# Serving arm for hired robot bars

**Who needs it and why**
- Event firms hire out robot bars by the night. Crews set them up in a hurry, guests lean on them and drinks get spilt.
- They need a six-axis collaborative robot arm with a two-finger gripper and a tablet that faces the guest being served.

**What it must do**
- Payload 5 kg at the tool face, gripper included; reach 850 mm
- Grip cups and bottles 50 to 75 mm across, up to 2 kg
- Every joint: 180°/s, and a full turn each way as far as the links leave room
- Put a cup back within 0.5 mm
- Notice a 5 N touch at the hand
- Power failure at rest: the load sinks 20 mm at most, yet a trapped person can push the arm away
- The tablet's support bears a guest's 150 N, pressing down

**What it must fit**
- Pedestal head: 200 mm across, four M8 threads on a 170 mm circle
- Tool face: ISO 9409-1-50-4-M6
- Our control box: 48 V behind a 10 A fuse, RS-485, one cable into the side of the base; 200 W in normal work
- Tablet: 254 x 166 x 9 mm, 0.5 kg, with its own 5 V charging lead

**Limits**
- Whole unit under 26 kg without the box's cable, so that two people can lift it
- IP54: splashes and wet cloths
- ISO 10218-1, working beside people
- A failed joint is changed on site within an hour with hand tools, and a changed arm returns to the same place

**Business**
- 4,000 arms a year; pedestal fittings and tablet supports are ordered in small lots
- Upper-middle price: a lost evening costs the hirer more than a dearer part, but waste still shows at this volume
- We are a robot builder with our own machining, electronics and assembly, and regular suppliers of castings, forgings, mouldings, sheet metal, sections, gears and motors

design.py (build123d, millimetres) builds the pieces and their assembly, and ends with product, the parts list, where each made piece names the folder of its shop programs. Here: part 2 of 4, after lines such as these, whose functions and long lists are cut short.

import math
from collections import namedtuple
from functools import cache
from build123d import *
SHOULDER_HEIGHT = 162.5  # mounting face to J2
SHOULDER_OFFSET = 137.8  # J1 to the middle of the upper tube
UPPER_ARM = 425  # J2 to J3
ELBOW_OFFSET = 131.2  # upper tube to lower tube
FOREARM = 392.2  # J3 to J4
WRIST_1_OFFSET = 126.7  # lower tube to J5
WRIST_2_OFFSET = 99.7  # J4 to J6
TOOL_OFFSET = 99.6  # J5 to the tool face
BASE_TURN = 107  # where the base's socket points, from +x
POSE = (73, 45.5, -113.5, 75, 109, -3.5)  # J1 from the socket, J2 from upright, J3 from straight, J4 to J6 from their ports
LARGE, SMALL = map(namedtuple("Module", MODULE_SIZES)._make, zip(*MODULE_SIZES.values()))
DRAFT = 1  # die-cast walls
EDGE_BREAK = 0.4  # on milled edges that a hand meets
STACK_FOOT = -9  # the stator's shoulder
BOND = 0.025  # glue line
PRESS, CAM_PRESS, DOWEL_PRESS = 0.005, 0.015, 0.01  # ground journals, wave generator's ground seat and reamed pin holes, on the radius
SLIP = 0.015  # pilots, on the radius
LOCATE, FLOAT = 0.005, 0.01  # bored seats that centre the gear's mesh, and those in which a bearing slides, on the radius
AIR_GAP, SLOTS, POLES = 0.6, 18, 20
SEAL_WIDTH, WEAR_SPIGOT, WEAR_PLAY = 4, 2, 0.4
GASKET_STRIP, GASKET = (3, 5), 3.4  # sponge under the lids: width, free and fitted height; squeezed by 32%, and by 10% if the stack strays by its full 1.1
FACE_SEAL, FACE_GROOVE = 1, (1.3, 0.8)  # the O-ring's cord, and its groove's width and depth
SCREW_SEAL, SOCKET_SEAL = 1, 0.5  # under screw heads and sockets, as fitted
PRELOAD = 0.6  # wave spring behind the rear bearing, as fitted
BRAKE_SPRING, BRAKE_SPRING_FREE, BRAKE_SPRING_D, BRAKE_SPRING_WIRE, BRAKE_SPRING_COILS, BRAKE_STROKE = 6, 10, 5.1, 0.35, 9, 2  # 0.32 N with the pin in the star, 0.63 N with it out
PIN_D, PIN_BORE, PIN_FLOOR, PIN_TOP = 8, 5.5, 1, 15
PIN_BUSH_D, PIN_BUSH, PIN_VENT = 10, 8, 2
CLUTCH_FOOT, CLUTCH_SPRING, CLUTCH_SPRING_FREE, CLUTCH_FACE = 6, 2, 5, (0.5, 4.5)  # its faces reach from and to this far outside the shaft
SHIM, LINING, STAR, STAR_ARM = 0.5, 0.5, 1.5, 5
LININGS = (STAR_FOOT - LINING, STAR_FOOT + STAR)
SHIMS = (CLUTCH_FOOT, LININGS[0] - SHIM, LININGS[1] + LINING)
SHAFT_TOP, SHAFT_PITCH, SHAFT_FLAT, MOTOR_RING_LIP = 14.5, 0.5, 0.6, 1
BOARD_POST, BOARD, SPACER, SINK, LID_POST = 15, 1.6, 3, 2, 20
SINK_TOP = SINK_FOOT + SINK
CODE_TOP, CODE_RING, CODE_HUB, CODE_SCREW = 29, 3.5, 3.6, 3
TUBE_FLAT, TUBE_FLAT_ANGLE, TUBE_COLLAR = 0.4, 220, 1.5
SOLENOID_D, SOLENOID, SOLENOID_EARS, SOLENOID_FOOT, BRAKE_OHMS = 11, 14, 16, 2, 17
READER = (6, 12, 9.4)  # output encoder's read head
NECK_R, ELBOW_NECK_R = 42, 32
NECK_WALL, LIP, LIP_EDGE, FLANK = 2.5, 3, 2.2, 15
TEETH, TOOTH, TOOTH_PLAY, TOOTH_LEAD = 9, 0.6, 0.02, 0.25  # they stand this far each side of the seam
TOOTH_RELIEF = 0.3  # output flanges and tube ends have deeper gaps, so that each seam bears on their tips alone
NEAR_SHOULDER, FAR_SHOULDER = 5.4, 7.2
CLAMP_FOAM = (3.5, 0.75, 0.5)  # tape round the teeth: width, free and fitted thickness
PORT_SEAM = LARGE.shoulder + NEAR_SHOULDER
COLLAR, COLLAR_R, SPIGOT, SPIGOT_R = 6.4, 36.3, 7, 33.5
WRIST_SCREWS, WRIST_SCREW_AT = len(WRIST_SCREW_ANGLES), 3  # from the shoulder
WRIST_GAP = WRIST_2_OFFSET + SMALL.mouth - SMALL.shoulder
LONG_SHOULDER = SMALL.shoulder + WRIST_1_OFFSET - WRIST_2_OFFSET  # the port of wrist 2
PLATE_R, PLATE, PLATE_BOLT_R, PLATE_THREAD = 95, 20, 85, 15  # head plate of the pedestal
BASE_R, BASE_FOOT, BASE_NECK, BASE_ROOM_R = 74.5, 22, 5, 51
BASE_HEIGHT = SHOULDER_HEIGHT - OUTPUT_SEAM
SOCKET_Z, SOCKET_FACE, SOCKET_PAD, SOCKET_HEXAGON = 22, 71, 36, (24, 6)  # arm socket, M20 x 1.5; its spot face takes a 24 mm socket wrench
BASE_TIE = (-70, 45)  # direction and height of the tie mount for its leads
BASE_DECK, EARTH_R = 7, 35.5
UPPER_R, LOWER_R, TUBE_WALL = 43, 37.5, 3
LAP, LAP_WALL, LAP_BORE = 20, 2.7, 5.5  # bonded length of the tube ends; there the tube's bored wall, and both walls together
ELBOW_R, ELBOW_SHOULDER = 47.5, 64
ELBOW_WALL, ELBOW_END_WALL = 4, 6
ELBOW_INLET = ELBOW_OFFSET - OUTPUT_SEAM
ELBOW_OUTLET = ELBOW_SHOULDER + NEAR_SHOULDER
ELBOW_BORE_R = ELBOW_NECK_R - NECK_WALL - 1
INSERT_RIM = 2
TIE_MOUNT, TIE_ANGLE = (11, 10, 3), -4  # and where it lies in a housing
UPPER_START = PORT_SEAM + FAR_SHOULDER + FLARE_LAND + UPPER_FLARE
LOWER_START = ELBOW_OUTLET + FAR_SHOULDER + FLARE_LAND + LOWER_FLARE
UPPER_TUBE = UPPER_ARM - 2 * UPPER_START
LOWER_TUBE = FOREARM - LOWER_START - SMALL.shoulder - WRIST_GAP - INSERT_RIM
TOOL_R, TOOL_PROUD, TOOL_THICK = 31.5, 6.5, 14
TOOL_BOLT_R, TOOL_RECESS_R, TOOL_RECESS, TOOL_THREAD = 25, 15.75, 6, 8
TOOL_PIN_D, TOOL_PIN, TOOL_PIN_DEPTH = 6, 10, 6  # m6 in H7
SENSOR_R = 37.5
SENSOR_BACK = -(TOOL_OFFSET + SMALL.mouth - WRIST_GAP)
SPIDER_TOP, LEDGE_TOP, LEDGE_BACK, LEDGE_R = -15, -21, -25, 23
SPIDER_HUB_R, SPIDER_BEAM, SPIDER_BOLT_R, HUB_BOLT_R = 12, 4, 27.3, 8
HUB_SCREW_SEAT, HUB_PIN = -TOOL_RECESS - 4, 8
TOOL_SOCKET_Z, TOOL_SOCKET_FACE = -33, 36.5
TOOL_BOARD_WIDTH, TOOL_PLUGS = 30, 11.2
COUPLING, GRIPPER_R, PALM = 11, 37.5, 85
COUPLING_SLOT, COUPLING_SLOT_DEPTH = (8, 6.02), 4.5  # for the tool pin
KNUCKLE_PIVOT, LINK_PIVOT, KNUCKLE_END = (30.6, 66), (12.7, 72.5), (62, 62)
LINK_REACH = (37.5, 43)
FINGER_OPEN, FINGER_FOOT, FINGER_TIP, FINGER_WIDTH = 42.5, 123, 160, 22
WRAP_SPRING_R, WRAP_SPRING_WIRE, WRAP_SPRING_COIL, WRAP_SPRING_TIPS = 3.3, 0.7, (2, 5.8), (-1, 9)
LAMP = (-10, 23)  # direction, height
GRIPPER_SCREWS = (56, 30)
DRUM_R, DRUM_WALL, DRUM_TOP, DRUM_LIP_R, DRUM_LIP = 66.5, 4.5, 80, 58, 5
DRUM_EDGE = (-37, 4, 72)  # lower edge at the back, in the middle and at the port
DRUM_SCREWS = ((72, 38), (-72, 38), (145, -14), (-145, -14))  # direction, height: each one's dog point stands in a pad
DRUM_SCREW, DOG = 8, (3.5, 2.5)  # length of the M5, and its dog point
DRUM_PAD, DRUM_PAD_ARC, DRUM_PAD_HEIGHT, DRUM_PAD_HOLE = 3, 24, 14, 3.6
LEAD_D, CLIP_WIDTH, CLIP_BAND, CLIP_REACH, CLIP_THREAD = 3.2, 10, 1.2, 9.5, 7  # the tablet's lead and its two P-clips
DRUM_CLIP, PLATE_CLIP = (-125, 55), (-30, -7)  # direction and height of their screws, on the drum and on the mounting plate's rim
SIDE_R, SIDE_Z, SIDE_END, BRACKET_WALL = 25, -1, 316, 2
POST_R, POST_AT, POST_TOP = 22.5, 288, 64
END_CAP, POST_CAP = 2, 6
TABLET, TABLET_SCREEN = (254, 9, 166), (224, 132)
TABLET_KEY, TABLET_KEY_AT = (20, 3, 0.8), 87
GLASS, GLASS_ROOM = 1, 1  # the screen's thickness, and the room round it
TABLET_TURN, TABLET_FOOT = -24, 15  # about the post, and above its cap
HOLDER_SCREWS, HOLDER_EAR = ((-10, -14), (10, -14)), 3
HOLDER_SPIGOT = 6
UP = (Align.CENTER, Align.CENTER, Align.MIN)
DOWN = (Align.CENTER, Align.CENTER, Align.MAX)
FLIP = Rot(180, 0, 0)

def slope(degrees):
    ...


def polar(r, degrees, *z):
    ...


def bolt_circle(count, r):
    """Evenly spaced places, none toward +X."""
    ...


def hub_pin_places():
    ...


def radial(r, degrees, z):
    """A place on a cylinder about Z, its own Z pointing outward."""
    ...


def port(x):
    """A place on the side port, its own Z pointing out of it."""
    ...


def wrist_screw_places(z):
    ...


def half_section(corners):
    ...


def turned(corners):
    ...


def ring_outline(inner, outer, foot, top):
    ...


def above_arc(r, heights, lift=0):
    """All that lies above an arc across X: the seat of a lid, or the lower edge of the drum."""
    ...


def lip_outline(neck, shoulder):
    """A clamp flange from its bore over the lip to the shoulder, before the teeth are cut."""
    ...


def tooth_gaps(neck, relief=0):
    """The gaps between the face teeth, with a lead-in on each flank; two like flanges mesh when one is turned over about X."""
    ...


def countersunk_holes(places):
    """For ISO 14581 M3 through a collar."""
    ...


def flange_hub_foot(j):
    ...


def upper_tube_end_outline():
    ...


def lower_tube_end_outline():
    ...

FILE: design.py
def make_upper_tube_end():
    return turned(upper_tube_end_outline()) - tooth_gaps(NECK_R, TOOTH_RELIEF)


def make_lower_tube_end():
    return turned(lower_tube_end_outline()) - tooth_gaps(ELBOW_NECK_R, TOOTH_RELIEF)


def tube_outline(r, length):
    """Both ends are bored true for their spigots."""
    seat, bore, depth = r - LAP_WALL, r - TUBE_WALL, LAP + 0.5
    return [(seat, 0, 0.5), (r, 0), (r, length), (seat, length, 0.5), (seat, length - depth), (bore, length - depth - 1), (bore, depth + 1), (seat, depth)]


def make_upper_tube():
    return turned(tube_outline(UPPER_R, UPPER_TUBE))


def make_lower_tube():
    return turned(tube_outline(LOWER_R, LOWER_TUBE))


def wrist_insert_outline():
    """The lower tube's wrist end. Z = 0 is the shoulder of the port that it goes into."""
    foot, rim, spigot_r = COLLAR - SPIGOT, WRIST_GAP + INSERT_RIM, LOWER_R - LAP_WALL - 2 * BOND
    return [(27, foot, 0.5), (SPIGOT_R - SLIP, foot, 0.4), (SPIGOT_R - SLIP, WRIST_GAP), (LOWER_R, WRIST_GAP, 0.3), (LOWER_R, rim), (spigot_r, rim), (spigot_r, rim + LAP, 0.8),
            (LOWER_R - LAP_BORE, rim + LAP, 0.5), (LOWER_R - LAP_BORE, rim + 3), (27, rim - 2)]


def make_wrist_insert():
    with BuildPart() as insert:
        revolve(half_section(wrist_insert_outline()), Axis.Z)
        with Locations(*wrist_screw_places(WRIST_SCREW_AT)):
            Cylinder(1.5, 12, align=DOWN, mode=Mode.SUBTRACT)
    return insert.part


def elbow_bend(wall=0):
    """A quarter bend that narrows from the elbow joint to the lower tube."""
    rise, sections = ELBOW_INLET - NEAR_SHOULDER, []
    for angle in range(0, 91, 10):
        cos, sin = polar(1, angle)
        inward = Vector(LARGE.port_r * cos, 0, -ELBOW_R * sin)
        plane = Plane((ELBOW_SHOULDER * (1 - cos), 0, -rise * (1 - sin)), x_dir=inward, z_dir=inward.cross(Vector(0, 1, 0)))
        sections.append(Wire.make_circle(inward.length - wall, plane))
    return Solid.make_loft(sections)


ELBOW_SEAMS = ((Pos(0, 0, -ELBOW_INLET) * FLIP, NECK_R), (port(ELBOW_OUTLET), ELBOW_NECK_R))


def elbow_room():
    with BuildPart() as room:
        add(elbow_bend(ELBOW_WALL))
        for seam, _ in ELBOW_SEAMS:
            split(bisect_by=Plane(seam).offset(-NEAR_SHOULDER - ELBOW_END_WALL), keep=Keep.BOTTOM)
        for seam, neck in ELBOW_SEAMS:
            with Locations(seam):
                Cylinder(neck - NECK_WALL - 1, 2 * (NEAR_SHOULDER + ELBOW_END_WALL + 1))
    return room.part


def make_elbow_counterpart():
    with BuildPart() as elbow:
        add(elbow_bend())
        for seam, neck in ELBOW_SEAMS:
            with Locations(seam):
                add(turned([(0, TOOTH), *lip_outline(neck, NEAR_SHOULDER + 1)[1:], (0, -NEAR_SHOULDER - 1)]))
                add(tooth_gaps(neck), mode=Mode.SUBTRACT)
        add(elbow_room(), mode=Mode.SUBTRACT)
    return elbow.part


# ---- Tool end
def sensor_housing_outline():
    end, bore = SENSOR_BACK - COLLAR, TOOL_R + 0.4
    return [(SPIGOT_R, end, 0.4), (COLLAR_R, end), (COLLAR_R, SENSOR_BACK), (SENSOR_R, SENSOR_BACK + 1.2), (SENSOR_R, -TOOL_PROUD, 2.5), (bore, -TOOL_PROUD, 0.6), (bore, LEDGE_TOP + 2),
            (TOOL_R + 0.06, LEDGE_TOP + 1.5), (TOOL_R + 0.06, LEDGE_TOP), (LEDGE_R, LEDGE_TOP), (LEDGE_R, LEDGE_BACK), (bore, LEDGE_BACK), (bore, end + SPIGOT), (SPIGOT_R, end + SPIGOT)]


def make_sensor_housing():
    with BuildPart() as case:
        revolve(half_section(sensor_housing_outline()), Axis.Z)
        add(countersunk_holes(wrist_screw_places(SENSOR_BACK - WRIST_SCREW_AT)), mode=Mode.SUBTRACT)
        with Locations(*bolt_circle(4, SPIDER_BOLT_R)):
            Hole(CLEARANCE[4] / 2)
        with Locations((0, SPIDER_BOLT_R), (0, -SPIDER_BOLT_R)):  # for the board
            Hole(1.5)
        with Locations(radial(TOOL_SOCKET_FACE, 0, TOOL_SOCKET_Z)):
            Cylinder(6, 3, align=UP, mode=Mode.SUBTRACT)
            Cylinder(4, 8, align=DOWN, mode=Mode.SUBTRACT)
    return case.part


def spider_windows():
    with BuildSketch() as windows:
        Circle(LEDGE_R)
        Circle(SPIDER_HUB_R, mode=Mode.SUBTRACT)
        with PolarLocations(0, 2, 45, 180):
            Rectangle(2 * TOOL_R, SPIDER_BEAM, mode=Mode.SUBTRACT)
        fillet(windows.vertices(), 3.2)
    return windows.sketch


def sensor_spider_outline():
    return [(0, LEDGE_TOP), (TOOL_R, LEDGE_TOP, 0.4), (TOOL_R, SPIDER_TOP), (SPIDER_HUB_R - 0.5 - SLIP, SPIDER_TOP), (SPIDER_HUB_R - 0.5 - SLIP, 1 - TOOL_THICK, 0.4), (0, 1 - TOOL_THICK)]


def make_sensor_spider():
    """Four beams between rim and hub carry the tool's load and the strain gauges."""
    with BuildPart() as spider:
        revolve(half_section(sensor_spider_outline()), Axis.Z)
        extrude(spider_windows(), LEDGE_TOP, mode=Mode.SUBTRACT)
        with Locations(*bolt_circle(4, SPIDER_BOLT_R), *bolt_circle(4, HUB_BOLT_R)):
            Hole(2)
        with Locations(*[(x, y, 1 - TOOL_THICK) for x, y in hub_pin_places()]):
            Hole(1.5 - DOWEL_PRESS, HUB_PIN / 2)
    return spider.part


def tool_flange_outline():
    groove = -TOOL_PROUD - 3
    return [(0, -TOOL_RECESS), (TOOL_RECESS_R, -TOOL_RECESS), (TOOL_RECESS_R, 0, 0.4), (TOOL_R, 0, 0.6), (TOOL_R, groove), (TOOL_R - 0.85, groove), (TOOL_R - 0.85, groove - 2), (TOOL_R, groove - 2),
            (TOOL_R, -TOOL_THICK, 0.6), (SPIDER_HUB_R - 0.5, -TOOL_THICK, 0.3), (SPIDER_HUB_R - 0.5, 1 - TOOL_THICK), (0, 1 - TOOL_THICK)]


def make_tool_flange():
    with BuildPart() as flange:
        revolve(half_section(tool_flange_outline()), Axis.Z)
        with Locations(*bolt_circle(4, TOOL_BOLT_R)):
            Hole(3, TOOL_THREAD)
        with Locations((TOOL_BOLT_R, 0)):  # 6 H7
            Hole(TOOL_PIN_D / 2, TOOL_PIN_DEPTH)
        with Locations(*bolt_circle(4, HUB_BOLT_R)):  # to the spider's hub
            CounterBoreHole(CLEARANCE[4] / 2, 3.75, SCREW_SEAL - HUB_SCREW_SEAT)
        with Locations(*[(x, y, 1 - TOOL_THICK) for x, y in hub_pin_places()]):  # two pins clock it and share the torque
            Cylinder(1.51, HUB_PIN / 2 + 0.5, align=UP, mode=Mode.SUBTRACT)
    return flange.part


def make_tool_board():
    with BuildPart() as board:
        with BuildSketch():
            Circle(TOOL_R - 0.3)
            Rectangle(TOOL_BOARD_WIDTH, 2 * TOOL_R, mode=Mode.INTERSECT)
            with Locations((0, SPIDER_BOLT_R), (0, -SPIDER_BOLT_R)):
                Circle(1.6, mode=Mode.SUBTRACT)
        extrude(amount=BOARD)
    return board.part


# ---- Tablet bracket: welded and polished
def drum_outline():
    foot, bore = DRUM_EDGE[0] - 1, DRUM_R - DRUM_WALL
    return [(bore, foot), (DRUM_R, foot), (DRUM_R, DRUM_TOP, 0.8), (DRUM_LIP_R, DRUM_TOP, 0.5), (DRUM_LIP_R, DRUM_TOP - DRUM_LIP), (bore, DRUM_TOP - DRUM_LIP)]


def make_drum():
    with BuildPart() as drum:
        add(turned(drum_outline()), rotation=(0, 0, 180))
        add(above_arc(DRUM_R, DRUM_EDGE), mode=Mode.INTERSECT)
        chamfer(drum.edges().filter_by(GeomType.BSPLINE), EDGE_BREAK)
        with Locations(*[radial(DRUM_R, a, z) for a, z in (*DRUM_SCREWS, (180, SIDE_Z))]):  # set screws, and the side tube's vent
            Hole(2.5, DRUM_WALL + 1)
        with Locations(radial(DRUM_R, *DRUM_CLIP)):
            Hole(2, DRUM_WALL + 1)
    return drum.part


def make_drum_pad():
    """Set by a template, and bonded with epoxy on a bared patch of the base joint's barrel. A hand's 150 N on the post shears each pad with 340 N, or 1 MPa."""
    with BuildPart() as pad:
        revolve(half_section(ring_outline(LARGE.barrel_r, LARGE.barrel_r + DRUM_PAD, -DRUM_PAD_HEIGHT / 2, DRUM_PAD_HEIGHT / 2)), Axis.Z, DRUM_PAD_ARC)
        with Locations(radial(LARGE.barrel_r, DRUM_PAD_ARC / 2, 0)):
            Hole(DRUM_PAD_HOLE / 2)
    return pad.part


def make_side_tube():
    """Along X, coped to the drum, whose axis is Z."""
    with BuildPart() as tube:
        with BuildSketch(Plane.YZ):
            Circle(SIDE_R)
            Circle(SIDE_R - BRACKET_WALL, mode=Mode.SUBTRACT)
        extrude(amount=SIDE_END)
        Cylinder(DRUM_R, 4 * SIDE_R, rotation=(0, 0, 180), mode=Mode.SUBTRACT)
        with Locations((POST_AT, 0, SIDE_R)):  # vents the post
            Hole(3, 2 * BRACKET_WALL)
    return tube.part


def make_post():
    """Along Z, coped to the side tube, whose axis is X."""
    with BuildPart() as post:
        revolve(half_section(ring_outline(POST_R - BRACKET_WALL, POST_R, 0, POST_TOP)), Axis.Z)
        Cylinder(SIDE_R, 4 * POST_R, rotation=(0, 90, 0), mode=Mode.SUBTRACT)
    return post.part


def make_end_cap():
    with BuildPart() as cap:
        Cylinder(SIDE_R, END_CAP, align=UP)
    return cap.part


def make_post_cap():
    with BuildPart() as cap:
        Cylinder(POST_R, POST_CAP, align=UP)
        Hole(HOLDER_SPIGOT / 2)
        with Locations(*HOLDER_SCREWS):
            Hole(2)
    return cap.part


# ---- Bought parts of a joint
def roller_height(j):
    return j.gear_seat - 2.5 - (j.gear_grip - 2.5) / 2


def make_gear_outer_ring(j):
    """Outer ring of the output bearing, with its crossed rollers."""
    count, radius, thread, _ = j.gear_screws
    rollers, d = j.rollers
    foot, top = j.gear_seat - j.gear_grip, j.gear_seat - 2.5
    with BuildPart() as ring:
        revolve(half_section([(j.race_r + 0.3, foot), (j.gear_r - LOCATE, foot, 0.2), (j.gear_r - LOCATE, top), (j.race_r + 0.3, top)]), Axis.Z)
        with Locations(*[Rot(0, 0, (k + 0.5) * 360 / rollers) * Pos(j.race_r, 0, roller_height(j)) * Rot(0, 45 if k % 2 else -45, 0) for k in range(rollers)]):
            Cylinder(d / 2, d - 0.2)
        with Locations(*bolt_circle(count, radius)):
            Hole(CLEARANCE[thread] / 2)
    return ring.part


def make_gear_output_ring(j):
    """Toothed ring and inner race in one."""
    count, radius, thread, length = j.flange_screws
    outer, top, middle, vee = j.race_r - 0.3, j.gear_seat - 3, roller_height(j), (j.rollers[1] + 0.06) / math.sqrt(2)
    teeth_top = j.gear_face + j.cam_width + 3
    with BuildPart() as ring:
        revolve(half_section([(j.teeth_r, j.gear_face), (outer, j.gear_face, 0.5), (outer, middle - vee + 0.3), (j.race_r - vee, middle), (outer, middle + vee - 0.3), (outer, top),
                              (j.teeth_r + 1, top), (j.teeth_r + 1, teeth_top), (j.teeth_r, teeth_top)]), Axis.Z)
        with Locations(*[(x, y, j.gear_face) for x, y in bolt_circle(count, radius)]):
            Cylinder(thread / 2, length - j.flange_web + 1.5, align=UP, mode=Mode.SUBTRACT)
    return ring.part


def make_flexspline(j):
    count, radius, thread, _ = j.gear_screws
    outer, inner, seat = j.teeth_r - 0.15, j.teeth_r - 0.75, j.gear_seat
    with BuildPart() as hat:
        revolve(half_section([(inner, j.gear_face + 1), (outer, j.gear_face + 1), (outer, seat - 1.5), (j.race_r + 1, seat - 1.5), (j.race_r + 1, seat - 2.5), (j.gear_r - LOCATE, seat - 2.5),
                              (j.gear_r - LOCATE, seat, 0.5), (j.race_r + 1, seat), (j.race_r + 1, seat - 1), (inner, seat - 1)]), Axis.Z)
        with Locations(*bolt_circle(count, radius)):
            Hole(CLEARANCE[thread] / 2)
    return hat.part


def make_wave_generator(j):
    """Cam with its thin ball bearing."""
    foot, outer, ball = j.gear_face + 1.5, j.teeth_r - 0.85, j.cam_width * 0.3
    with BuildPart() as cam:
        revolve(half_section([(j.shaft_end_r, foot), (outer - 0.6 - 2 * ball, foot), (outer - 0.6 - 2 * ball, foot + j.cam_width), (j.shaft_end_r, foot + j.cam_width, 0.4)]), Axis.Z)
        with Locations(*[(x, y, foot + j.cam_width / 2) for x, y in bolt_circle(17, outer - 0.8 - ball)]):
            Sphere(ball)
        revolve(half_section(ring_outline(outer - 1, outer, foot, foot + j.cam_width)), Axis.Z)
    return cam.part


def lip_seal(land_r, seat_r, foot, width, wall):
    """Its lip looks up, toward the grease."""
    outer, top = seat_r + 0.15, foot + width
    return turned([(land_r + 0.6, foot), (outer, foot, 0.3), (outer, top, 0.4), (outer - wall, top), (outer - wall, foot + 1.2), (land_r + wall + 0.2, foot + 1.2), (land_r + wall - 0.2, top - 0.4), (land_r - 0.3, top - 1)])


def make_output_seal(j):
    return lip_seal(j.seal_r, j.gear_r, j.mouth + WEAR_SPIGOT, SEAL_WIDTH, 1.4)


def make_shaft_seal(j):
    """With the sealed front bearing it shuts the gear's grease off from motor, brake and board."""
    land_r, seat_r, width = j.shaft_seal
    return lip_seal(land_r, seat_r, j.gear_face - width, width, 1)


def make_face_seal(j):
    with BuildPart() as ring:
        Torus((j.face_seal + FACE_SEAL) / 2, FACE_SEAL / 2)
    return ring.part


def make_stator(j):
    with BuildPart() as stator:
        with BuildSketch(Plane.XY.offset(STACK_FOOT)):
            Circle(j.stator_r)
            Circle(j.gap_r, mode=Mode.SUBTRACT)
            with PolarLocations((j.gap_r + j.stator_r - 3.4) / 2, SLOTS, 10):
                Rectangle(j.stator_r - j.gap_r - 2.4, j.gap_r / 6, mode=Mode.SUBTRACT)
        extrude(amount=j.stack)
    return stator.part


def make_winding(j):
    inner, outer, top = j.gap_r + 0.8, j.stator_r - 2.5, STACK_FOOT + j.stack
    with BuildPart() as copper:
        with Locations((0, 0, STACK_FOOT)), PolarLocations((inner + outer) / 2, SLOTS, 10):
            Box(outer - inner - 1, j.gap_r / 6 - 0.2, j.stack, align=UP)
        for near, far in ((STACK_FOOT, STACK_FOOT - j.winding), (top, top + j.winding)):
            revolve(half_section([(inner, near), (outer, near), (outer, far, 0.8), (inner, far, 0.8)]), Axis.Z)
    return copper.part


def make_rotor(j):
    outer, foot, top = j.gap_r - AIR_GAP, STACK_FOOT - 2, STACK_FOOT + j.stack + 2
    with BuildPart() as rotor:
        revolve(half_section([(j.rotor_bore, foot, 0.4), (outer, foot), (outer, top), (j.rotor_bore, top)]), Axis.Z)
        with Locations((0, 0, foot)), PolarLocations(outer, POLES):  # between the magnets
            Box(5, 0.5, top - foot, align=UP, mode=Mode.SUBTRACT)
    return rotor.part


def ball_track(r, width, depth):
    return [(r, width / 2 - depth), (r - depth, width / 2), (r, width / 2 + depth)]


def make_bearing_inner(j):
    _, bore, ring_r, _, width = j.bearing
    return turned([(bore, 0, 0.3), (ring_r, 0), *ball_track(ring_r, width, 0.7), (ring_r, width), (bore, width, 0.3)])


def make_bearing_outer(j):
    _, _, ring_r, outer, width = j.bearing
    return turned([(ring_r + 0.2, 0), (outer, 0, 0.3), (outer, width, 0.3), (ring_r + 0.2, width), *ball_track(ring_r + 0.2, width, 0.85)[::-1]])


def tube_bearing_ring(j, outer):
    bore, (_, outside, width) = j.tube[1], j.tube_bearing
    middle = (bore + outside) / 2
    if outer:
        return turned([(middle + 0.1, 0), (outside, 0, 0.2), (outside, width, 0.2), (middle + 0.1, width), *ball_track(middle + 0.1, width, 0.75)[::-1]])
    return turned([(bore, 0, 0.2), (middle - 0.1, 0), *ball_track(middle - 0.1, width, 0.6), (middle - 0.1, width), (bore, width, 0.2)])


def make_tube_bearing_inner(j):
    return tube_bearing_ring(j, outer=False)


def make_tube_bearing_outer(j):
    return tube_bearing_ring(j, outer=True)


def wave_spring(inner, outer, height, waves, strip):
    with BuildPart() as spring:
        revolve(half_section(ring_outline(inner, outer, (height - strip) / 2, (height + strip) / 2)), Axis.Z)
        for start, foot in ((0, -0.1), (180 / waves, height / 2)):
            with Locations((0, 0, foot)), PolarLocations((inner + outer) / 2, waves, start + 90 / waves):
                Box(outer - inner - 0.6, 3, height / 2 + 0.1, align=UP)
    return spring.part


def make_preload_spring(j):
    return wave_spring(j.bearing[3] - 2, j.bearing[3] - 0.3, PRELOAD, 3, 0.25)


def make_clutch_spring(j):
    """On two linings with a friction of 0.35 the star slips at 1.47 N m in the arm and 0.25 in the wrist: 148 and 25 at the joint, under the gears' peaks."""
    return wave_spring(*(j.shaft_end_r + r for r in CLUTCH_FACE), CLUTCH_SPRING, 4, 0.4)


def make_clutch_lining(j):
    return turned(ring_outline(*(j.shaft_end_r + r for r in CLUTCH_FACE), 0, LINING))


def motor_ring_thread(j):
    return j.cup_top + SHIMS[-1] + SHIM, j.cup_top + SHAFT_TOP


def make_motor_code_ring(j):
    """Screwed tight until its lip bears on the shaft's end, which sets the gap to the read head and the clutch spring's length."""
    foot, seat = motor_ring_thread(j)
    top = seat + MOTOR_RING_LIP
    with BuildPart() as ring:
        revolve(half_section([(j.shaft_end_r, foot), (j.code_r, foot), (j.code_r, top), (j.shaft_bore, top), (j.shaft_bore, seat), (j.shaft_end_r, seat)]), Axis.Z)
        with Locations((0, 0, top)), PolarLocations(j.shaft_end_r + 1.4, 4):  # for a pin spanner
            Hole(0.75, 1.5)
    return ring.part


def code_screw_place(j):
    return radial(j.tube[1] - LOCATE + CODE_SCREW, TUBE_FLAT_ANGLE - 180, j.cup_top + CODE_TOP + CODE_HUB / 2)


def make_output_code_ring(j):
    """Its D-bore stops on the end of the wire tube's flat, and its set screw, opposite, draws flat onto flat: after a change of boards it goes back to the same zero."""
    top, bore, flat = j.cup_top + CODE_TOP, j.tube[1], j.tube[1] - TUBE_FLAT
    hub_r = bore - LOCATE + CODE_SCREW
    with BuildPart() as ring:
        revolve(half_section([(bore, top - CODE_RING, 0.3), (j.code_r, top - CODE_RING), (j.code_r, top), (j.code_r - 2, top), (j.code_r - 2, top - 2), (hub_r, top - 2),
                              (hub_r, top + CODE_HUB, 0.4), (bore, top + CODE_HUB)]), Axis.Z)
        with Locations((0, 0, top)), PolarLocations(flat + LOCATE, 1, TUBE_FLAT_ANGLE):
            Box(1, bore, CODE_HUB, align=(Align.MIN, Align.CENTER, Align.MIN))
        with Locations(code_screw_place(j)):
            Hole(1, CODE_SCREW + 1)
    return ring.part


def make_pin_bush():
    return turned([(PIN_D / 2, 0), (PIN_BUSH_D / 2 + 0.02, 0, 0.4), (PIN_BUSH_D / 2 + 0.02, PIN_BUSH), (PIN_D / 2, PIN_BUSH, 0.1)])


def make_lead_clip():
    """A P-clip, screwed shut. Z = 0 lies under its screw, and the lead runs along X."""
    loop = (CLIP_REACH, LEAD_D / 2 + CLIP_BAND)
    with BuildPart() as clip:
        with BuildSketch():
            Circle(CLIP_WIDTH / 2)
            Rectangle(CLIP_WIDTH, CLIP_REACH, align=(Align.CENTER, Align.MIN))
            Circle(CLEARANCE[4] / 2, mode=Mode.SUBTRACT)
        extrude(amount=2 * CLIP_BAND)
        with Locations(*across(loop)):
            Cylinder(loop[1], CLIP_WIDTH)
            Hole(LEAD_D / 2 - 0.1)
    return clip.part


def make_tie_mount():
    """Sticks in a bore whose axis lies along X; the tie passes under its bridge."""
    length, width, height = TIE_MOUNT
    with BuildPart() as mount:
        Box(length, width, height, align=UP)
        with Locations((0, 0, ELBOW_BORE_R)):
            Cylinder(ELBOW_BORE_R, length, rotation=(0, 90, 90), mode=Mode.INTERSECT)
        with Locations((0, 0, 1)):
            with GridLocations(0, width, 1, 2):
                Box(length, width - 4, height, align=UP, mode=Mode.SUBTRACT)
            Box(4, width, 1.2, align=UP, mode=Mode.SUBTRACT)
    return mount.part


def make_motor_reader():
    with BuildPart() as reader:
        Box(5, 8, 1.6, align=DOWN)
    return reader.part


def make_output_reader():
    with BuildPart() as reader:
        Box(*READER, align=UP)
        chamfer(reader.edges().group_by(Axis.Z)[-1], 0.5)
    return reader.part


def make_brake_solenoid():
    with BuildPart() as coil:
        with BuildSketch():
            SlotOverall(SOLENOID_EARS + 5, 5, rotation=90)
            with GridLocations(0, SOLENOID_EARS, 1, 2):
                Circle(CLEARANCE[2] / 2, mode=Mode.SUBTRACT)
        extrude(amount=SOLENOID_FOOT)
        Cylinder(SOLENOID_D / 2, SOLENOID, align=UP)
        Hole(1.3)
        with Locations((0, 0, 4)):  # the armature's room
            Cylinder(2.55, 7 + BRAKE_STROKE, align=UP, mode=Mode.SUBTRACT)
    return coil.part


def make_brake_armature():
    return turned([(0, PIN_TOP - SINK_TOP), (1.25, PIN_TOP - SINK_TOP), (1.25, 4), (2.5, 4), (2.5, 11), (1.25, 11), (1.25, SOLENOID), (0, SOLENOID)])


# ---- Fasteners and sockets
CLEARANCE = {2: 2.4, 3: 3.4, 4: 4.5, 5: 5.5, 6: 6.6}
CAP_HEADS = {2: (3.8, 1.5), 3: (5.5, 2.5), 4: (7, 3), 5: (8.5, 4), 6: (10, 5), 8: (13, 6)}  # ISO 4762: across, key
PITCH = {2: 0.4, 3: 0.5, 4: 0.7, 5: 0.8, 6: 1, 8: 1.25}


def screw(head, d, length, key, depth):
    """A shank under the outline of a head, with a hexagon socket."""
    with BuildPart() as piece:
        revolve(half_section([(0, -length), (d / 2, -length, 0.12 * d), *head]), Axis.Z)
        with BuildSketch(Plane.XY.offset(head[-1][1])):
            RegularPolygon(key / 2, 6, major_radius=False)
        extrude(amount=-depth, mode=Mode.SUBTRACT)
    return piece.part


@cache
def make_cap_screw(d, length):
    across, key = CAP_HEADS[d]
    return screw([(d / 2, 0), (across / 2, 0), (across / 2, d, 0.1 * d), (0, d)], d, length, key, 0.55 * d)


@cache
def make_button_screw(length):
    return screw([(1.5, 0), (2.85, 0), (2.85, 0.25), (2.6, 0.66), (2, 1.25), (1.2, 1.65), (0, 1.65)], 3, length, 2, 1)


def make_wrist_screw():
    return screw([(1.5, -1.4), (2.7, -0.2), (2.7, -0.1), (0, -0.1)], 3, 8, 2.4, 1)


def make_set_screw(d, length, key):
    return screw([(d / 2, 0), (0, 0)], d, length, key, 0.46 * d)


def make_drum_screw():
    """Z = 0 is its shoulder, which seats on the pad."""
    (across, dog), top = DOG, DRUM_SCREW - DOG[1]
    return screw([(across / 2, 0), (2.5, 0), (2.5, top, 0.4), (0, top)], across, dog, 2.5, 3)


def make_screw_seal(d):
    """A bonded seal: the screw clamps its steel ring, and squeezes the rubber lip inside it by a quarter."""
    bore, lip, ring, outer, proud = d / 2 + 0.05, d / 2 + 0.35, d / 2 + 0.8, d / 2 + 1.5, 0.15
    under = [(bore, 0.3), (lip, -proud), (lip + 0.2, -proud), (ring, 0), (outer, 0)]
    return turned([*under, *((r, SCREW_SEAL - z) for r, z in under[::-1])])


def make_clamp_seal(neck):
    width, thick, _ = CLAMP_FOAM
    return turned(ring_outline(neck + LIP, neck + LIP + thick, -width / 2, width / 2))


def make_dowel(d, length):
    return turned([(0, 0), (d / 2, 0, 0.1 * d), (d / 2, length, 0.1 * d), (0, length)])


def make_standoff(length, stud):
    with BuildPart() as post:
        with BuildSketch():
            RegularPolygon(2.75, 6, major_radius=False, rotation=30)
        extrude(amount=length)
        Cylinder(1.5, stud, align=DOWN)
        with Locations((0, 0, length)):
            Hole(1.5, 10)
    return post.part


def make_spacer():
    return turned(ring_outline(1.6, 3, 0, SPACER))


def panel_socket(thread, inside, across_flats, hexagon, nose_d, nose):
    with BuildPart() as socket:
        with BuildSketch(Plane.XY.offset(SOCKET_SEAL)):
            RegularPolygon(across_flats / 2, 6, major_radius=False)
        extrude(amount=hexagon)
        with Locations((0, 0, SOCKET_SEAL)):
            Cylinder(thread / 2, inside + SOCKET_SEAL, align=DOWN)
            Cylinder(nose_d / 2, nose - SOCKET_SEAL, align=UP)
        with Locations((0, 0, nose)):
            Hole(nose_d / 2 - 1, nose - 3)
    return socket.part


def make_socket_gasket(thread, outside):
    return turned(ring_outline(thread / 2, outside / 2, -0.06, SOCKET_SEAL + 0.06))


def make_arm_socket():
    return panel_socket(20, SOCKET_FACE - BASE_ROOM_R + 1, *SOCKET_HEXAGON, 21, 18)


def make_tool_socket():
    return panel_socket(8, 6, 10, 2, 8, 9)

def make_tool_plug():
    """Angled M8 plug of the gripper's lead; X runs back along the tool."""
    with BuildPart() as plug:
        with Locations((-12.5, 0, 3)):  # its guard stays 1 off the coupling, so that all load passes the sensor
            Box(39, 15, 14, align=UP)
        fillet(plug.edges(), 2.5)
        Cylinder(4, 9, align=UP, mode=Mode.SUBTRACT)
    return plug.part


def make_gauge_foil():
    with BuildPart() as foil:
        with BuildSketch():
            Circle(SPIDER_HUB_R - 1)
            with PolarLocations(0, 2, 45, 180):
                Rectangle(2 * LEDGE_R - 2, SPIDER_BEAM - 0.6)
            with Locations(*bolt_circle(4, HUB_BOLT_R)):
                Circle(2.3, mode=Mode.SUBTRACT)
        extrude(amount=-0.3)
        Box(6, 6, 1.2, align=DOWN)  # converter
    return foil.part


def make_tool_seal():
    with BuildPart() as ring:
        Torus(TOOL_R - 0.22, 0.75)
    return ring.part


# ---- Gripper: a worm turns both knuckles. Each finger is a five-bar: a spring holds the bar on the knuckle's stop, and the pads close parallel;
# when the link meets the work first, the bar leaves its stop and the finger curls round it
def moved(point):
    return (point[0] + LINK_REACH[0], point[1] + LINK_REACH[1])


def bar(start, end, width):
    with BuildSketch(Plane.YZ) as sketch:
        SlotCenterPoint(((start[0] + end[0]) / 2, (start[1] + end[1]) / 2), end, width)
    return sketch.sketch


def across(*points):
    """Places of pins along X."""
    return [Pos(0, y, z) * Rot(0, 90, 0) for y, z in points]


WRAP = Location(Plane((0, *KNUCKLE_END), x_dir=Vector(0, *moved(KNUCKLE_PIVOT)) - Vector(0, *KNUCKLE_END), z_dir=(1, 0, 0)))  # on the bar's pin, X along the bar


def make_gripper_spring():
    """A torsion spring round the bar's pin, one leg in the knuckle and one in the bar."""
    (foot, top), (low, high), half = WRAP_SPRING_COIL, WRAP_SPRING_TIPS, WRAP_SPRING_WIRE / 2
    with BuildPart() as spring:
        revolve(half_section(ring_outline(WRAP_SPRING_R - half - 0.05, WRAP_SPRING_R + half + 0.05, foot, top)), Axis.Z)
        with Locations((0, WRAP_SPRING_R, low)):
            Cylinder(half, foot - low, align=UP)
        with Locations((0, -WRAP_SPRING_R, top)):
            Cylinder(half, high - top, align=UP)
    return spring.part


def make_gripper_coupling():
    with BuildPart() as coupling:
        revolve(half_section([(0, 0), (TOOL_R + 0.03, 0), (TOOL_R + 0.03, -3, 0.4), (GRIPPER_R, -3, 0.6), (GRIPPER_R, COUPLING, 0.6), (0, COUPLING)]), Axis.Z)
        with BuildSketch(), Locations((GRIPPER_R + 2, -12)):  # the lead's outlet
            RectangleRounded(20, 28, 3)
        extrude(amount=COUPLING - 1)
        with Locations(*[(x, y, COUPLING) for x, y in bolt_circle(4, TOOL_BOLT_R)]):
            CounterBoreHole(CLEARANCE[6] / 2, 5.25, 7)
        with BuildSketch(), Locations((TOOL_BOLT_R, 0)):  # the spigot centres it; the pin, in a radial slot, only clocks it
            SlotOverall(*COUPLING_SLOT)
        extrude(amount=COUPLING_SLOT_DEPTH, mode=Mode.SUBTRACT)
        with Locations((0, 0, COUPLING)), GridLocations(*GRIPPER_SCREWS, 2, 2):
            Hole(2.5, 9.5)
    return coupling.part


def make_gripper_body():
    (ky, kz), (ly, lz) = KNUCKLE_PIVOT, LINK_PIVOT
    with BuildPart() as body:
        with BuildSketch(Plane.XZ) as side:  # motor and board lie in the two cheeks
            Polygon((-GRIPPER_R - 1, COUPLING), (GRIPPER_R + 1, COUPLING), (GRIPPER_R + 1, 44), (31, 61), (-31, 61), (-GRIPPER_R - 1, 44), align=None)
            fillet(side.vertices().group_by(Axis.Y)[-1], 6)
        extrude(amount=31, both=True)
        Cylinder(GRIPPER_R, PALM, align=UP, mode=Mode.INTERSECT)
        with Locations((0, 0, COUPLING)):
            Cylinder(GRIPPER_R, 8, align=UP)
        with BuildSketch(Plane.YZ) as frame:
            Polygon((-29, 19), (29, 19), (ky + 12, kz - 6), (ky + 8, kz + 9), (19, PALM), (-19, PALM), (-ky - 8, kz + 9), (-ky - 12, kz - 6), align=None)
            fillet(frame.vertices().sort_by(Axis.Y)[2:], 5)
        extrude(amount=14.5, both=True)
        with Locations(*across((ky, kz), (-ky, kz))):
            Cylinder(19, 12.2, mode=Mode.SUBTRACT)
            Cylinder(3, 31)
        with Locations(*across((ly, lz), (-ly, lz))):
            Cylinder(2.5, 39)
        with Locations((0, 0, kz)):  # the worm's room
            Cylinder(12.3, 20.2, mode=Mode.SUBTRACT)
            Cylinder(3.03, 32, mode=Mode.SUBTRACT)
        with Locations((0, 0, PALM)), GridLocations(*GRIPPER_SCREWS, 2, 2):
            CounterBoreHole(CLEARANCE[5] / 2, 4.6, PALM - COUPLING - 8)
        with Locations(radial(GRIPPER_R, *LAMP)):
            Hole(2.5, 2)
    return body.part


def make_gripper_lamp():
    return turned([(0, -2), (2.5, -2), (2.5, 0.8, 0.7), (0, 0.8)])


def make_gripper_worm():
    with BuildPart() as worm, Locations((0, 0, KNUCKLE_PIVOT[1])):
        Cylinder(12, 20)
        Cylinder(3, 31)
    return worm.part


def make_gripper_knuckle():
    with BuildPart() as knuckle:
        with BuildSketch(Plane.YZ), Locations(KNUCKLE_PIVOT):  # sector of the worm wheel
            Circle(18.2)
            Polygon((0, 0), polar(30, 125), polar(30, 190), align=None, mode=Mode.INTERSECT)
        extrude(amount=6, both=True)
        extrude(bar(KNUCKLE_PIVOT, KNUCKLE_END, 12), 6, both=True)
        with Locations(WRAP):
            Box(11.5, 5, 12, align=(Align.MIN, Align.MIN, Align.CENTER))  # the bar's stop
            with Locations((0, 0, WRAP_SPRING_COIL[0])):  # the spring's pocket
                Cylinder(WRAP_SPRING_R + WRAP_SPRING_WIRE, 6, align=UP, mode=Mode.SUBTRACT)
            with Locations((0, WRAP_SPRING_R, WRAP_SPRING_TIPS[0])):
                Cylinder(WRAP_SPRING_WIRE / 2, 6, align=UP, mode=Mode.SUBTRACT)
            Cylinder(2.5, 24)
        with Locations(*across(KNUCKLE_PIVOT)):
            Hole(3.03)
    return knuckle.part


def make_gripper_bar():
    top = moved(KNUCKLE_PIVOT)
    with BuildPart() as link:
        extrude(bar(KNUCKLE_END, top, 12), 11, both=True)
        with Locations(*across(KNUCKLE_END, top)):
            Cylinder(13, 12.2, mode=Mode.SUBTRACT)
            Hole(2.53)
        with Locations(WRAP * Pos(7.5, 0)):  # bears on the knuckle's stop
            Box(7, 5, 13, align=(Align.MIN, Align.MAX, Align.CENTER))
        with Locations(WRAP * Pos(0, -WRAP_SPRING_R, WRAP_SPRING_TIPS[1])):
            Cylinder(WRAP_SPRING_WIRE / 2, 6, align=DOWN, mode=Mode.SUBTRACT)
    return link.part


def make_gripper_link():
    """A wide H that straddles the body and takes the finger between its upper ears."""
    top = moved(LINK_PIVOT)
    with BuildPart() as link:
        extrude(bar(LINK_PIVOT, top, 11), 19, both=True)
        with Locations(*across(LINK_PIVOT)):
            Cylinder(27, 29.2, mode=Mode.SUBTRACT)
        with Locations(*across(top)):
            Cylinder(17, 12.2, mode=Mode.SUBTRACT)
        with Locations(*across(LINK_PIVOT, top)):
            Hole(2.53)
    return link.part


def make_gripper_finger():
    inner, outer = moved(LINK_PIVOT), moved(KNUCKLE_PIVOT)
    with BuildPart() as finger:
        extrude(bar(inner, outer, 11), 6, both=True)
        with BuildSketch(Plane.YZ):
            Polygon(inner, outer, (FINGER_OPEN + 14, FINGER_FOOT), (FINGER_OPEN + 4, FINGER_FOOT), align=None)
        extrude(amount=6, both=True)
        for pin, length in ((inner, 39), (outer, 24)):
            with Locations(*across(pin)):
                Cylinder(2.5, length)
    return finger.part


def make_fingertip():
    y = FINGER_OPEN + 1.5
    with BuildPart() as tip:
        with BuildSketch(Plane.YZ):
            Polygon((y, FINGER_FOOT), (y + 13, FINGER_FOOT), (y + 13, FINGER_FOOT + 14), (y + 6.5, FINGER_FOOT + 17), (y + 5, FINGER_TIP), (y, FINGER_TIP), align=None)
        extrude(amount=FINGER_WIDTH / 2, both=True)
        fillet(tip.edges().filter_by(Axis.Y).group_by(Axis.Z)[-1], 2)
        with Locations(Pos(0, y + 13, FINGER_FOOT + 7) * Rot(-90, 0, 0)):  # its sunk screw
            Cylinder(4.2, 2, align=DOWN, mode=Mode.SUBTRACT)
            Cylinder(3.4, 2, align=DOWN)
            Cylinder(1.6, 1.5, align=DOWN, mode=Mode.SUBTRACT)
    return tip.part


def make_finger_pad():
    with BuildPart() as pad:
        with BuildSketch(Plane.XZ.offset(-FINGER_OPEN)), Locations((0, (FINGER_FOOT + FINGER_TIP) / 2)):
            RectangleRounded(FINGER_WIDTH, FINGER_TIP - FINGER_FOOT, 2)
        extrude(amount=-1.5)
    return pad.part


def make_palm_pad():
    with BuildPart() as pad:
        with BuildSketch(Plane.XY.offset(PALM)):
            RectangleRounded(27, 30, 2)
        extrude(amount=2.5)
        with Locations((0, 0, PALM + 2.5)), GridLocations(0, 16, 1, 2):
            Hole(2.5, 1)
    return pad.part


# ---- Tablet and holder. Z = 0 is the post's cap for the holder and mid-height for the tablet, the screen looks toward -Y
def make_tablet_holder():
    thick, top = TABLET[1], TABLET_FOOT + TABLET[2]
    with BuildPart() as holder:
        with BuildSketch(Plane.YZ):  # spine with a fixed and a sprung jaw
            with Locations((4, (TABLET_FOOT + top) / 2)):
                RectangleRounded(thick + 15, TABLET[2] + 14, 3)
            with Locations((0, (TABLET_FOOT + top) / 2)):
                Rectangle(thick, TABLET[2], mode=Mode.SUBTRACT)
                Rectangle(2 * thick, TABLET[2] - 12, align=(Align.MAX, Align.CENTER), mode=Mode.SUBTRACT)
        extrude(amount=18, both=True)
        with BuildSketch(Plane.XZ.offset(-thick / 2)), Locations((0, (TABLET_FOOT + top) / 2)):  # back plate
            RectangleRounded(70, 100, 10)
        extrude(amount=-13)
        Cylinder(13, TABLET_FOOT - 5, align=UP)
        with BuildSketch():  # two ears
            for place in HOLDER_SCREWS:
                SlotCenterPoint(Vector(place) / 2, place, 9)
            with Locations(*HOLDER_SCREWS):
                Circle(CLEARANCE[4] / 2, mode=Mode.SUBTRACT)
        extrude(amount=HOLDER_EAR)
        revolve(half_section([(0, 0), (0, -POST_CAP), (HOLDER_SPIGOT / 2 - 0.05, -POST_CAP, 0.5), (HOLDER_SPIGOT / 2 - 0.05, 0)]), Axis.Z)
        with Locations(Pos(11, 4, 5) * Rot(0, 90, 0)):  # thumb screw of the tilt
            Cylinder(2, 12, align=UP)
            with Locations((0, 0, 12)):
                Cylinder(4.5, 7, align=UP)
    return holder.part


def make_tablet():
    with BuildPart() as tablet:
        with BuildSketch(Plane.XZ):
            RectangleRounded(TABLET[0], TABLET[2], 10)
        extrude(amount=TABLET[1] / 2, both=True)
        fillet(tablet.faces().sort_by(Axis.Y)[-1].edges(), 3)
        chamfer(tablet.faces().sort_by(Axis.Y)[0].edges(), 0.8)
        with BuildSketch(Plane.XZ.offset(TABLET[1] / 2)):  # bed of the glass
            Rectangle(*(side + 2 * GLASS_ROOM for side in TABLET_SCREEN))
        extrude(amount=-GLASS, mode=Mode.SUBTRACT)
        with BuildSketch(Plane.XY.offset(TABLET[2] / 2)), Locations((TABLET_KEY_AT, -1)):  # key on the upper edge
            SlotOverall(*TABLET_KEY[:2])
        extrude(amount=TABLET_KEY[2])
    return tablet.part


def make_tablet_screen():
    with BuildPart() as screen:
        with BuildSketch(Plane.XZ.offset(TABLET[1] / 2)):
            Rectangle(*TABLET_SCREEN)
        extrude(amount=-GLASS)
    return screen.part


# ---- Frames of the housings (J) and of their output flanges (OUT)
def turn(degrees):
    return Rot(0, 0, degrees)


def next_wrist(distance):
    """From an output flange to the housing whose port sits on it."""
    return Pos(0, 0, -distance) * Rot(0, -90, 0) * FLIP


def over_window(j):
    """On the barrel's inner wall, Z pointing into the room."""
    z = j.window[1] + TIE_MOUNT[0] / 2 + 2
    return radial(j.room_r + (z - j.gear_seat - j.web) * slope(DRAFT), TIE_ANGLE, z) * Rot(0, DRAFT, 0) * FLIP


BASE = Pos(0, 0, PLATE) * turn(BASE_TURN)
OUT1 = BASE * Pos(0, 0, SHOULDER_HEIGHT)
J1 = OUT1 * turn(POSE[0])
OUT2 = J1 * port(SHOULDER_OFFSET)
J2 = OUT2 * turn(POSE[1])
J3 = J2 * Pos(UPPER_ARM, 0, 0) * turn(180)
OUT3 = J3 * turn(180 + POSE[2])
ELBOW = OUT3 * Pos(0, 0, -ELBOW_OFFSET) * FLIP
J4 = ELBOW * Pos(FOREARM, 0, 0) * turn(180)
OUT4 = J4 * turn(POSE[3])
J5 = OUT4 * next_wrist(WRIST_1_OFFSET)
OUT5 = J5 * turn(POSE[4])
J6 = OUT5 * next_wrist(WRIST_2_OFFSET)
OUT6 = J6 * turn(180 + POSE[5])
TOOL = OUT6 * Pos(0, 0, -TOOL_OFFSET) * FLIP
SIDE = J1 * Pos(0, 0, SIDE_Z) * turn(180)
HOLDER = SIDE * Pos(POST_AT, 0, POST_TOP + POST_CAP) * turn(TABLET_TURN)
SCREEN = HOLDER * Pos(0, 0, TABLET_FOOT + TABLET[2] / 2)

ARM, ARM_OUT, WRIST, WRIST_OUT = (J1, J2, J3), (OUT1, OUT2, OUT3), (J4, J5, J6), (OUT4, OUT5, OUT6)
MODULES = [(LARGE, at) for at in ARM] + [(SMALL, at) for at in WRIST]
CUPS = [(j, at * Pos(0, 0, j.cup_top)) for j, at in MODULES]
ARM_CUPS, WRIST_CUPS = [at for _, at in CUPS[:3]], [at for _, at in CUPS[3:]]
OUTPUTS = (*ARM_OUT, *WRIST_OUT)
GUIDES = [at * turn(j.guide_angle) * Pos(Z=SINK_TOP) for j, at in CUPS]
WIRE_BUSHES = [at * Pos(Z=flange_hub_foot(j) - TUBE_COLLAR) for (j, _), at in zip(MODULES, OUTPUTS)]
TUBE_BEARINGS = [at * Pos(Z=SINK_TOP + 0.4 - j.tube_bearing[2]) for j, at in CUPS]
TIE_MOUNTS = [link * port(start + x) * radial(r - LAP_BORE, 0, 0) * FLIP
              for link, start, length, r in ((J2, UPPER_START, UPPER_TUBE, UPPER_R), (ELBOW, LOWER_START, LOWER_TUBE, LOWER_R)) for x in (LAP / 2, length - LAP / 2)]
TIE_MOUNTS += [*(at * over_window(LARGE) for at in ARM), ELBOW * port(ELBOW_SHOULDER) * radial(ELBOW_BORE_R, 180, 0) * FLIP, BASE * radial(BASE_ROOM_R, *BASE_TIE) * FLIP]
LEAD_CLIPS = (J1 * radial(DRUM_R, *DRUM_CLIP), BASE * radial(PLATE_R, *PLATE_CLIP))
SEAMS = (BASE * Pos(0, 0, BASE_HEIGHT), *(at * port(PORT_SEAM) for at in ARM), ELBOW * ELBOW_SEAMS[0][0])
ELBOW_SEAM = ELBOW * ELBOW_SEAMS[1][0]
CLAMPS = [(seam * turn(a), neck) for seam, neck in (*((s, NECK_R) for s in SEAMS), (ELBOW_SEAM, ELBOW_NECK_R)) for a in (0, 180)]
COLLARS = (J4 * port(SMALL.shoulder), J5 * port(LONG_SHOULDER), J6 * port(SMALL.shoulder), TOOL * Pos(0, 0, SENSOR_BACK) * FLIP)
FINGERS = (TOOL, TOOL * turn(180))
ARM_SOCKET = BASE * radial(SOCKET_FACE, 0, SOCKET_Z)
TOOL_SOCKET = TOOL * radial(TOOL_SOCKET_FACE, 0, TOOL_SOCKET_Z)
EARTH = BASE * Pos(0, EARTH_R, BASE_HEIGHT - NEAR_SHOULDER - BASE_DECK) * FLIP


def spot(frame, x=0, y=0, z=0):
    return [round(v, 3) for v in (frame * Pos(x, y, z)).position]


def way(frame, x=0, y=0, z=0):
    return [round(v, 6) for v in (frame * Pos(x, y, z)).position - frame.position]


# ---- What belongs to each of the six joints
AXES = ("base", "shoulder", "elbow", "wrist 1", "wrist 2", "wrist 3")
LINKS = ("foot", "turret", "upper arm", "forearm", "wrist 2 housing", "wrist 3 housing", "tool")
HOUSINGS = ("Large housing-1", "Large housing-2", "Large housing-3", "Small housing-1", "Long housing-1", "Small housing-2")
TIE_SEATS = ("Upper tube end-1", "Upper tube end-2", "Lower tube end-1", "Wrist insert-1", *HOUSINGS[:3], "Elbow counterpart-1", "Base-1")
HOUSING_MOUNT, ELBOW_MOUNT, BASE_MOUNT = map(TIE_SEATS.index, (HOUSINGS[0], "Elbow counterpart-1", "Base-1"))
CLAMPED = (("Base-1", "Large output flange-1"), ("Large housing-1", "Large output flange-2"), ("Large housing-2", "Upper tube end-1"), ("Upper tube end-2", "Large housing-3"),
           ("Large output flange-3", "Elbow counterpart-1"), ("Elbow counterpart-1", "Lower tube end-1"))
HOUSING_LINK, OUTPUT_LINK = (1, 2, 2, 3, 4, 5), (0, 1, 3, 4, 5, 6)
FIXED_PARTS = ("stator", "winding", "bearing outer ring", "preload spring", "end shield", "Board standoff", "gear outer ring", "flexspline", "gear screw", "output seal", "wear ring", "Brake spring",
               "drive board", "Motor encoder reader", "Output encoder reader", "Spacer", "heat sink plate", "gap pad", "Brake solenoid", "Solenoid screw", "Lid standoff", "lid gasket", "lid", "Lid screw seal", "lid screw",
               "Pin bush", "tube bearing outer ring", "wire guide", "Guide screw")
ROTOR_PARTS = ("motor shaft", "rotor", "bearing inner ring", "bearing sleeve", "wave generator", "clutch shim", "clutch spring", "motor code ring")
OUTPUT_PARTS = ("gear output ring", "output flange", "flange screw", "face seal", "shaft seal", "wire tube", "wire bush", "tube bearing inner ring", "output code ring", "Code ring screw")


def numbered(name, first, count):
    return [f"{name}-{first + n + 1}" for n in range(count)]


def parts(k, *names):
    """The copies of these pieces in joint k. Names in lower case come in a large and a small size."""
    def count(j, name):
        many = {"gear screw": j.gear_screws[0], "flange screw": j.flange_screws[0], "bearing inner ring": 2, "bearing outer ring": 2, "clutch shim": len(SHIMS), "clutch lining": len(LININGS),
                "Solenoid screw": 2, "Guide screw": 2}
        return len(j.posts) if name in ("Board standoff", "Spacer", "Lid standoff", "Lid screw seal", "lid screw") else many.get(name, 1)

    j, copies = MODULES[k][0], []
    for name in names:
        shared = name[0].isupper()
        before = sum(count(other, name) for other, _ in MODULES[:k] if shared or other is j)
        copies += numbered(name if shared else f"{j.name} {name}", before, count(j, name))
    return copies


def put(copies, direction, travel):
    return {"put": copies, "from": direction, "travel": travel}


def stick(n, outward):
    return {"put": [f"Tie mount-{n + 1}"], "path": [way(TIE_MOUNTS[n], z=15), outward]}


def group(name, first, *steps):
    return {"group": name, "steps": [{"put": first}, *steps]}


def joint_joins(k):
    case, (shaft,), (front, _) = HOUSINGS[k], parts(k, "motor shaft"), parts(k, "bearing outer ring")
    return [[*parts(k, "stator"), case, "glue"], [*parts(k, "rotor"), shaft, "glue"], [front, case, "glue"],
            *([ring, shaft, "press"] for ring in parts(k, "bearing inner ring", "wave generator")),
            [*parts(k, "output seal"), case, "press"], [*parts(k, "shaft seal", "output flange"), "press"], [*parts(k, "Pin bush", "end shield"), "press"],
            [*parts(k, "wire tube", "output flange"), "glue"], [*parts(k, "wire bush", "wire tube"), "press"], [*parts(k, "tube bearing outer ring", "heat sink plate"), "glue"],
            *([lining, *parts(k, "brake star"), "glue"] for lining in parts(k, "clutch lining")), [*parts(k, "lid gasket"), case, "glue"],
            [*parts(k, "gap pad", "heat sink plate"), "glue"],  # it clings by its own tack
            [*parts(k, "Motor encoder reader", "drive board"), "solder"], [*parts(k, "Output encoder reader", "drive board"), "solder"]]


def joint_steps(k):
    """One joint module, built on the bench: motor from the lid's side, gear from the output's, then brake and electronics.
    Screws and standoffs go in with threadlocker."""
    name, at = AXES[k], MODULES[k][1]
    top, bottom = way(at, z=1), way(at, z=-1)
    front, rear = map(list, zip(parts(k, "bearing inner ring"), parts(k, "bearing outer ring")))
    mounts = [stick(n, way(at, z=60)) for n, seat in enumerate(TIE_SEATS) if seat == HOUSINGS[k]]
    (seat_shim, lower_shim, upper_shim), (lower_lining, upper_lining) = parts(k, "clutch shim"), parts(k, "clutch lining")

    def each(direction, *names):
        return [put(parts(k, n), direction, 110) for n in names]

    return [group(f"{name} rotor", parts(k, "motor shaft"), *each(top, "rotor"), put(front, bottom, 60), put(rear, top, 60)),
            group(f"{name} flange", parts(k, "output flange"), *each(top, "shaft seal", "face seal"), put(parts(k, "wire tube"), bottom, 130)),
            group(f"{name} shield", parts(k, "end shield"), *each(top, "Pin bush")),
            group(f"{name} star", parts(k, "brake star"), put([lower_lining], bottom, 10), put([upper_lining], top, 10)),
            group(f"{name} board", parts(k, "drive board"), *each(bottom, "Motor encoder reader"), *each(top, "Output encoder reader")),
            group(f"{name} plate", parts(k, "heat sink plate"), put(parts(k, "tube bearing inner ring", "tube bearing outer ring"), top, 20), *each(bottom, "gap pad"),
                  put(parts(k, "Brake solenoid", "Brake armature"), top, 30), *each(top, "Solenoid screw")),
            group(f"{name} joint", [HOUSINGS[k]], *mounts, put(parts(k, "stator", "winding"), top, 110), put([f"@{name} rotor"], top, 130), *each(top, "preload spring"), put([f"@{name} shield"], top, 110), *each(top, "Board standoff"),
                  *each(bottom, "bearing sleeve"), put(parts(k, "flexspline", "gear outer ring", "gear output ring", "wave generator"), bottom, 70), *each(bottom, "gear screw", "output seal", "wear ring"),
                  put([f"@{name} flange"], bottom, 130), *each(bottom, "flange screw"),
                  *each(top, "Brake spring", "Brake pin"), *(put([part], top, 60) for part in (seat_shim, *parts(k, "clutch spring"), lower_shim, f"@{name} star", upper_shim)), *each(top, "motor code ring"),
                  put([f"@{name} board"], top, 60), *each(top, "Spacer"), put([f"@{name} plate"], top, 60), *each(top, "Lid standoff", "output code ring"),
                  put(parts(k, "Code ring screw"), way(OUTPUTS[k] * code_screw_place(MODULES[k][0]), z=1), 6),
                  put(parts(k, "wire guide"), top, 40), *each(top, "Guide screw"), put(parts(k, "wire bush"), bottom, 20))]


def tube_steps(n):
    link, side = (J2, ELBOW)[n // 2], (-1, 1)[n % 2]
    return [put([TIE_SEATS[n]], way(link, x=side), 50), stick(n, way(link, x=60 * side))]


def clamp_steps(n, arriving):
    """Seam n: the next part comes along the axis, then the foam tape, the two halves, their screws and the flat ring."""
    halves = numbered("Clamp half", 2 * n, 2) if n < 5 else numbered("Elbow clamp half", 0, 2)
    sides = [way(at, y=1) for at, _ in CLAMPS[2 * n:2 * n + 2]]
    return [put([arriving], way(CLAMPS[2 * n][0], z=-1 if n in (3, 4) else 1), 40), {"put": [f"Clamp seal-{n + 1}" if n < 5 else "Elbow clamp seal-1"], "in_place": "wound"},
            *(put([half], side, 70) for half, side in zip(halves, sides)),
            *(put([bolt], side, 60) for bolt, side in zip(numbered("Clamp screw", 2 * n, 2), sides)),
            {"put": [f"Large flat ring-{n + 1}" if n < 5 else "Elbow flat ring-1"], "in_place": "opened"}]


def collar_steps(n, arriving):
    screws = zip(numbered("Wrist screw", n * WRIST_SCREWS, WRIST_SCREWS), wrist_screw_places(0))
    return [put([arriving], way(COLLARS[n], z=-1), 40), *(put([name], way(COLLARS[n] * at, z=1), 12) for name, at in screws), {"put": [f"Small flat ring-{n + 1}"], "in_place": "opened"}]


def tapped(d, places, z_from, z_to, pitch=None):
    return [{"male": False, "d": d, "pitch": pitch or PITCH[d], "from": [x, y, z_from], "to": [x, y, z_to]} for x, y in places]


def stud(d, length, pitch=None, start=0):
    return [{"male": True, "d": d, "pitch": pitch or PITCH[d], "from": [0, 0, start], "to": [0, 0, -length]}]


def made(name, material, finish, **more):
    return {name: {"folder": name.lower().replace(" ", "_"), "material": material, "finish": finish, **more}}


def bought(name, sold_as, material, finish, grams, **more):
    return {name: {"bought": sold_as, "material": material, "finish": finish, "grams": grams, **more}}


GREY, BLUE, BRIGHT = "#85878a paint", "#9fc6df plastic", "aluminium"
WROUGHT, STRONG, DIE_CAST, EXTRUDED = "aluminium 6061-T6", "aluminium 7075-T6", "aluminium A380", "aluminium 6063-T6"
FOAM_TAPE = "self-adhesive closed-cell foam tape {} x {}, cut to length".format(*CLAMP_FOAM)
SPONGE_STRIP = "self-adhesive closed-cell EPDM foam strip {} x {}, cut to length".format(*GASKET_STRIP)
BRAKE_COIL = "push solenoid 11 x 14, 5 V 1.5 W at 100% duty, 12 V at 15% duty, stroke 2; at 5 V 0.3 N at its start and 4 N at its end, at 12 V 1.4 N at its start"
GRIPPER = "two-finger servo gripper, 85 mm stroke, 235 N, 24 V 1 A, RS-485, with motor and worm gearbox"
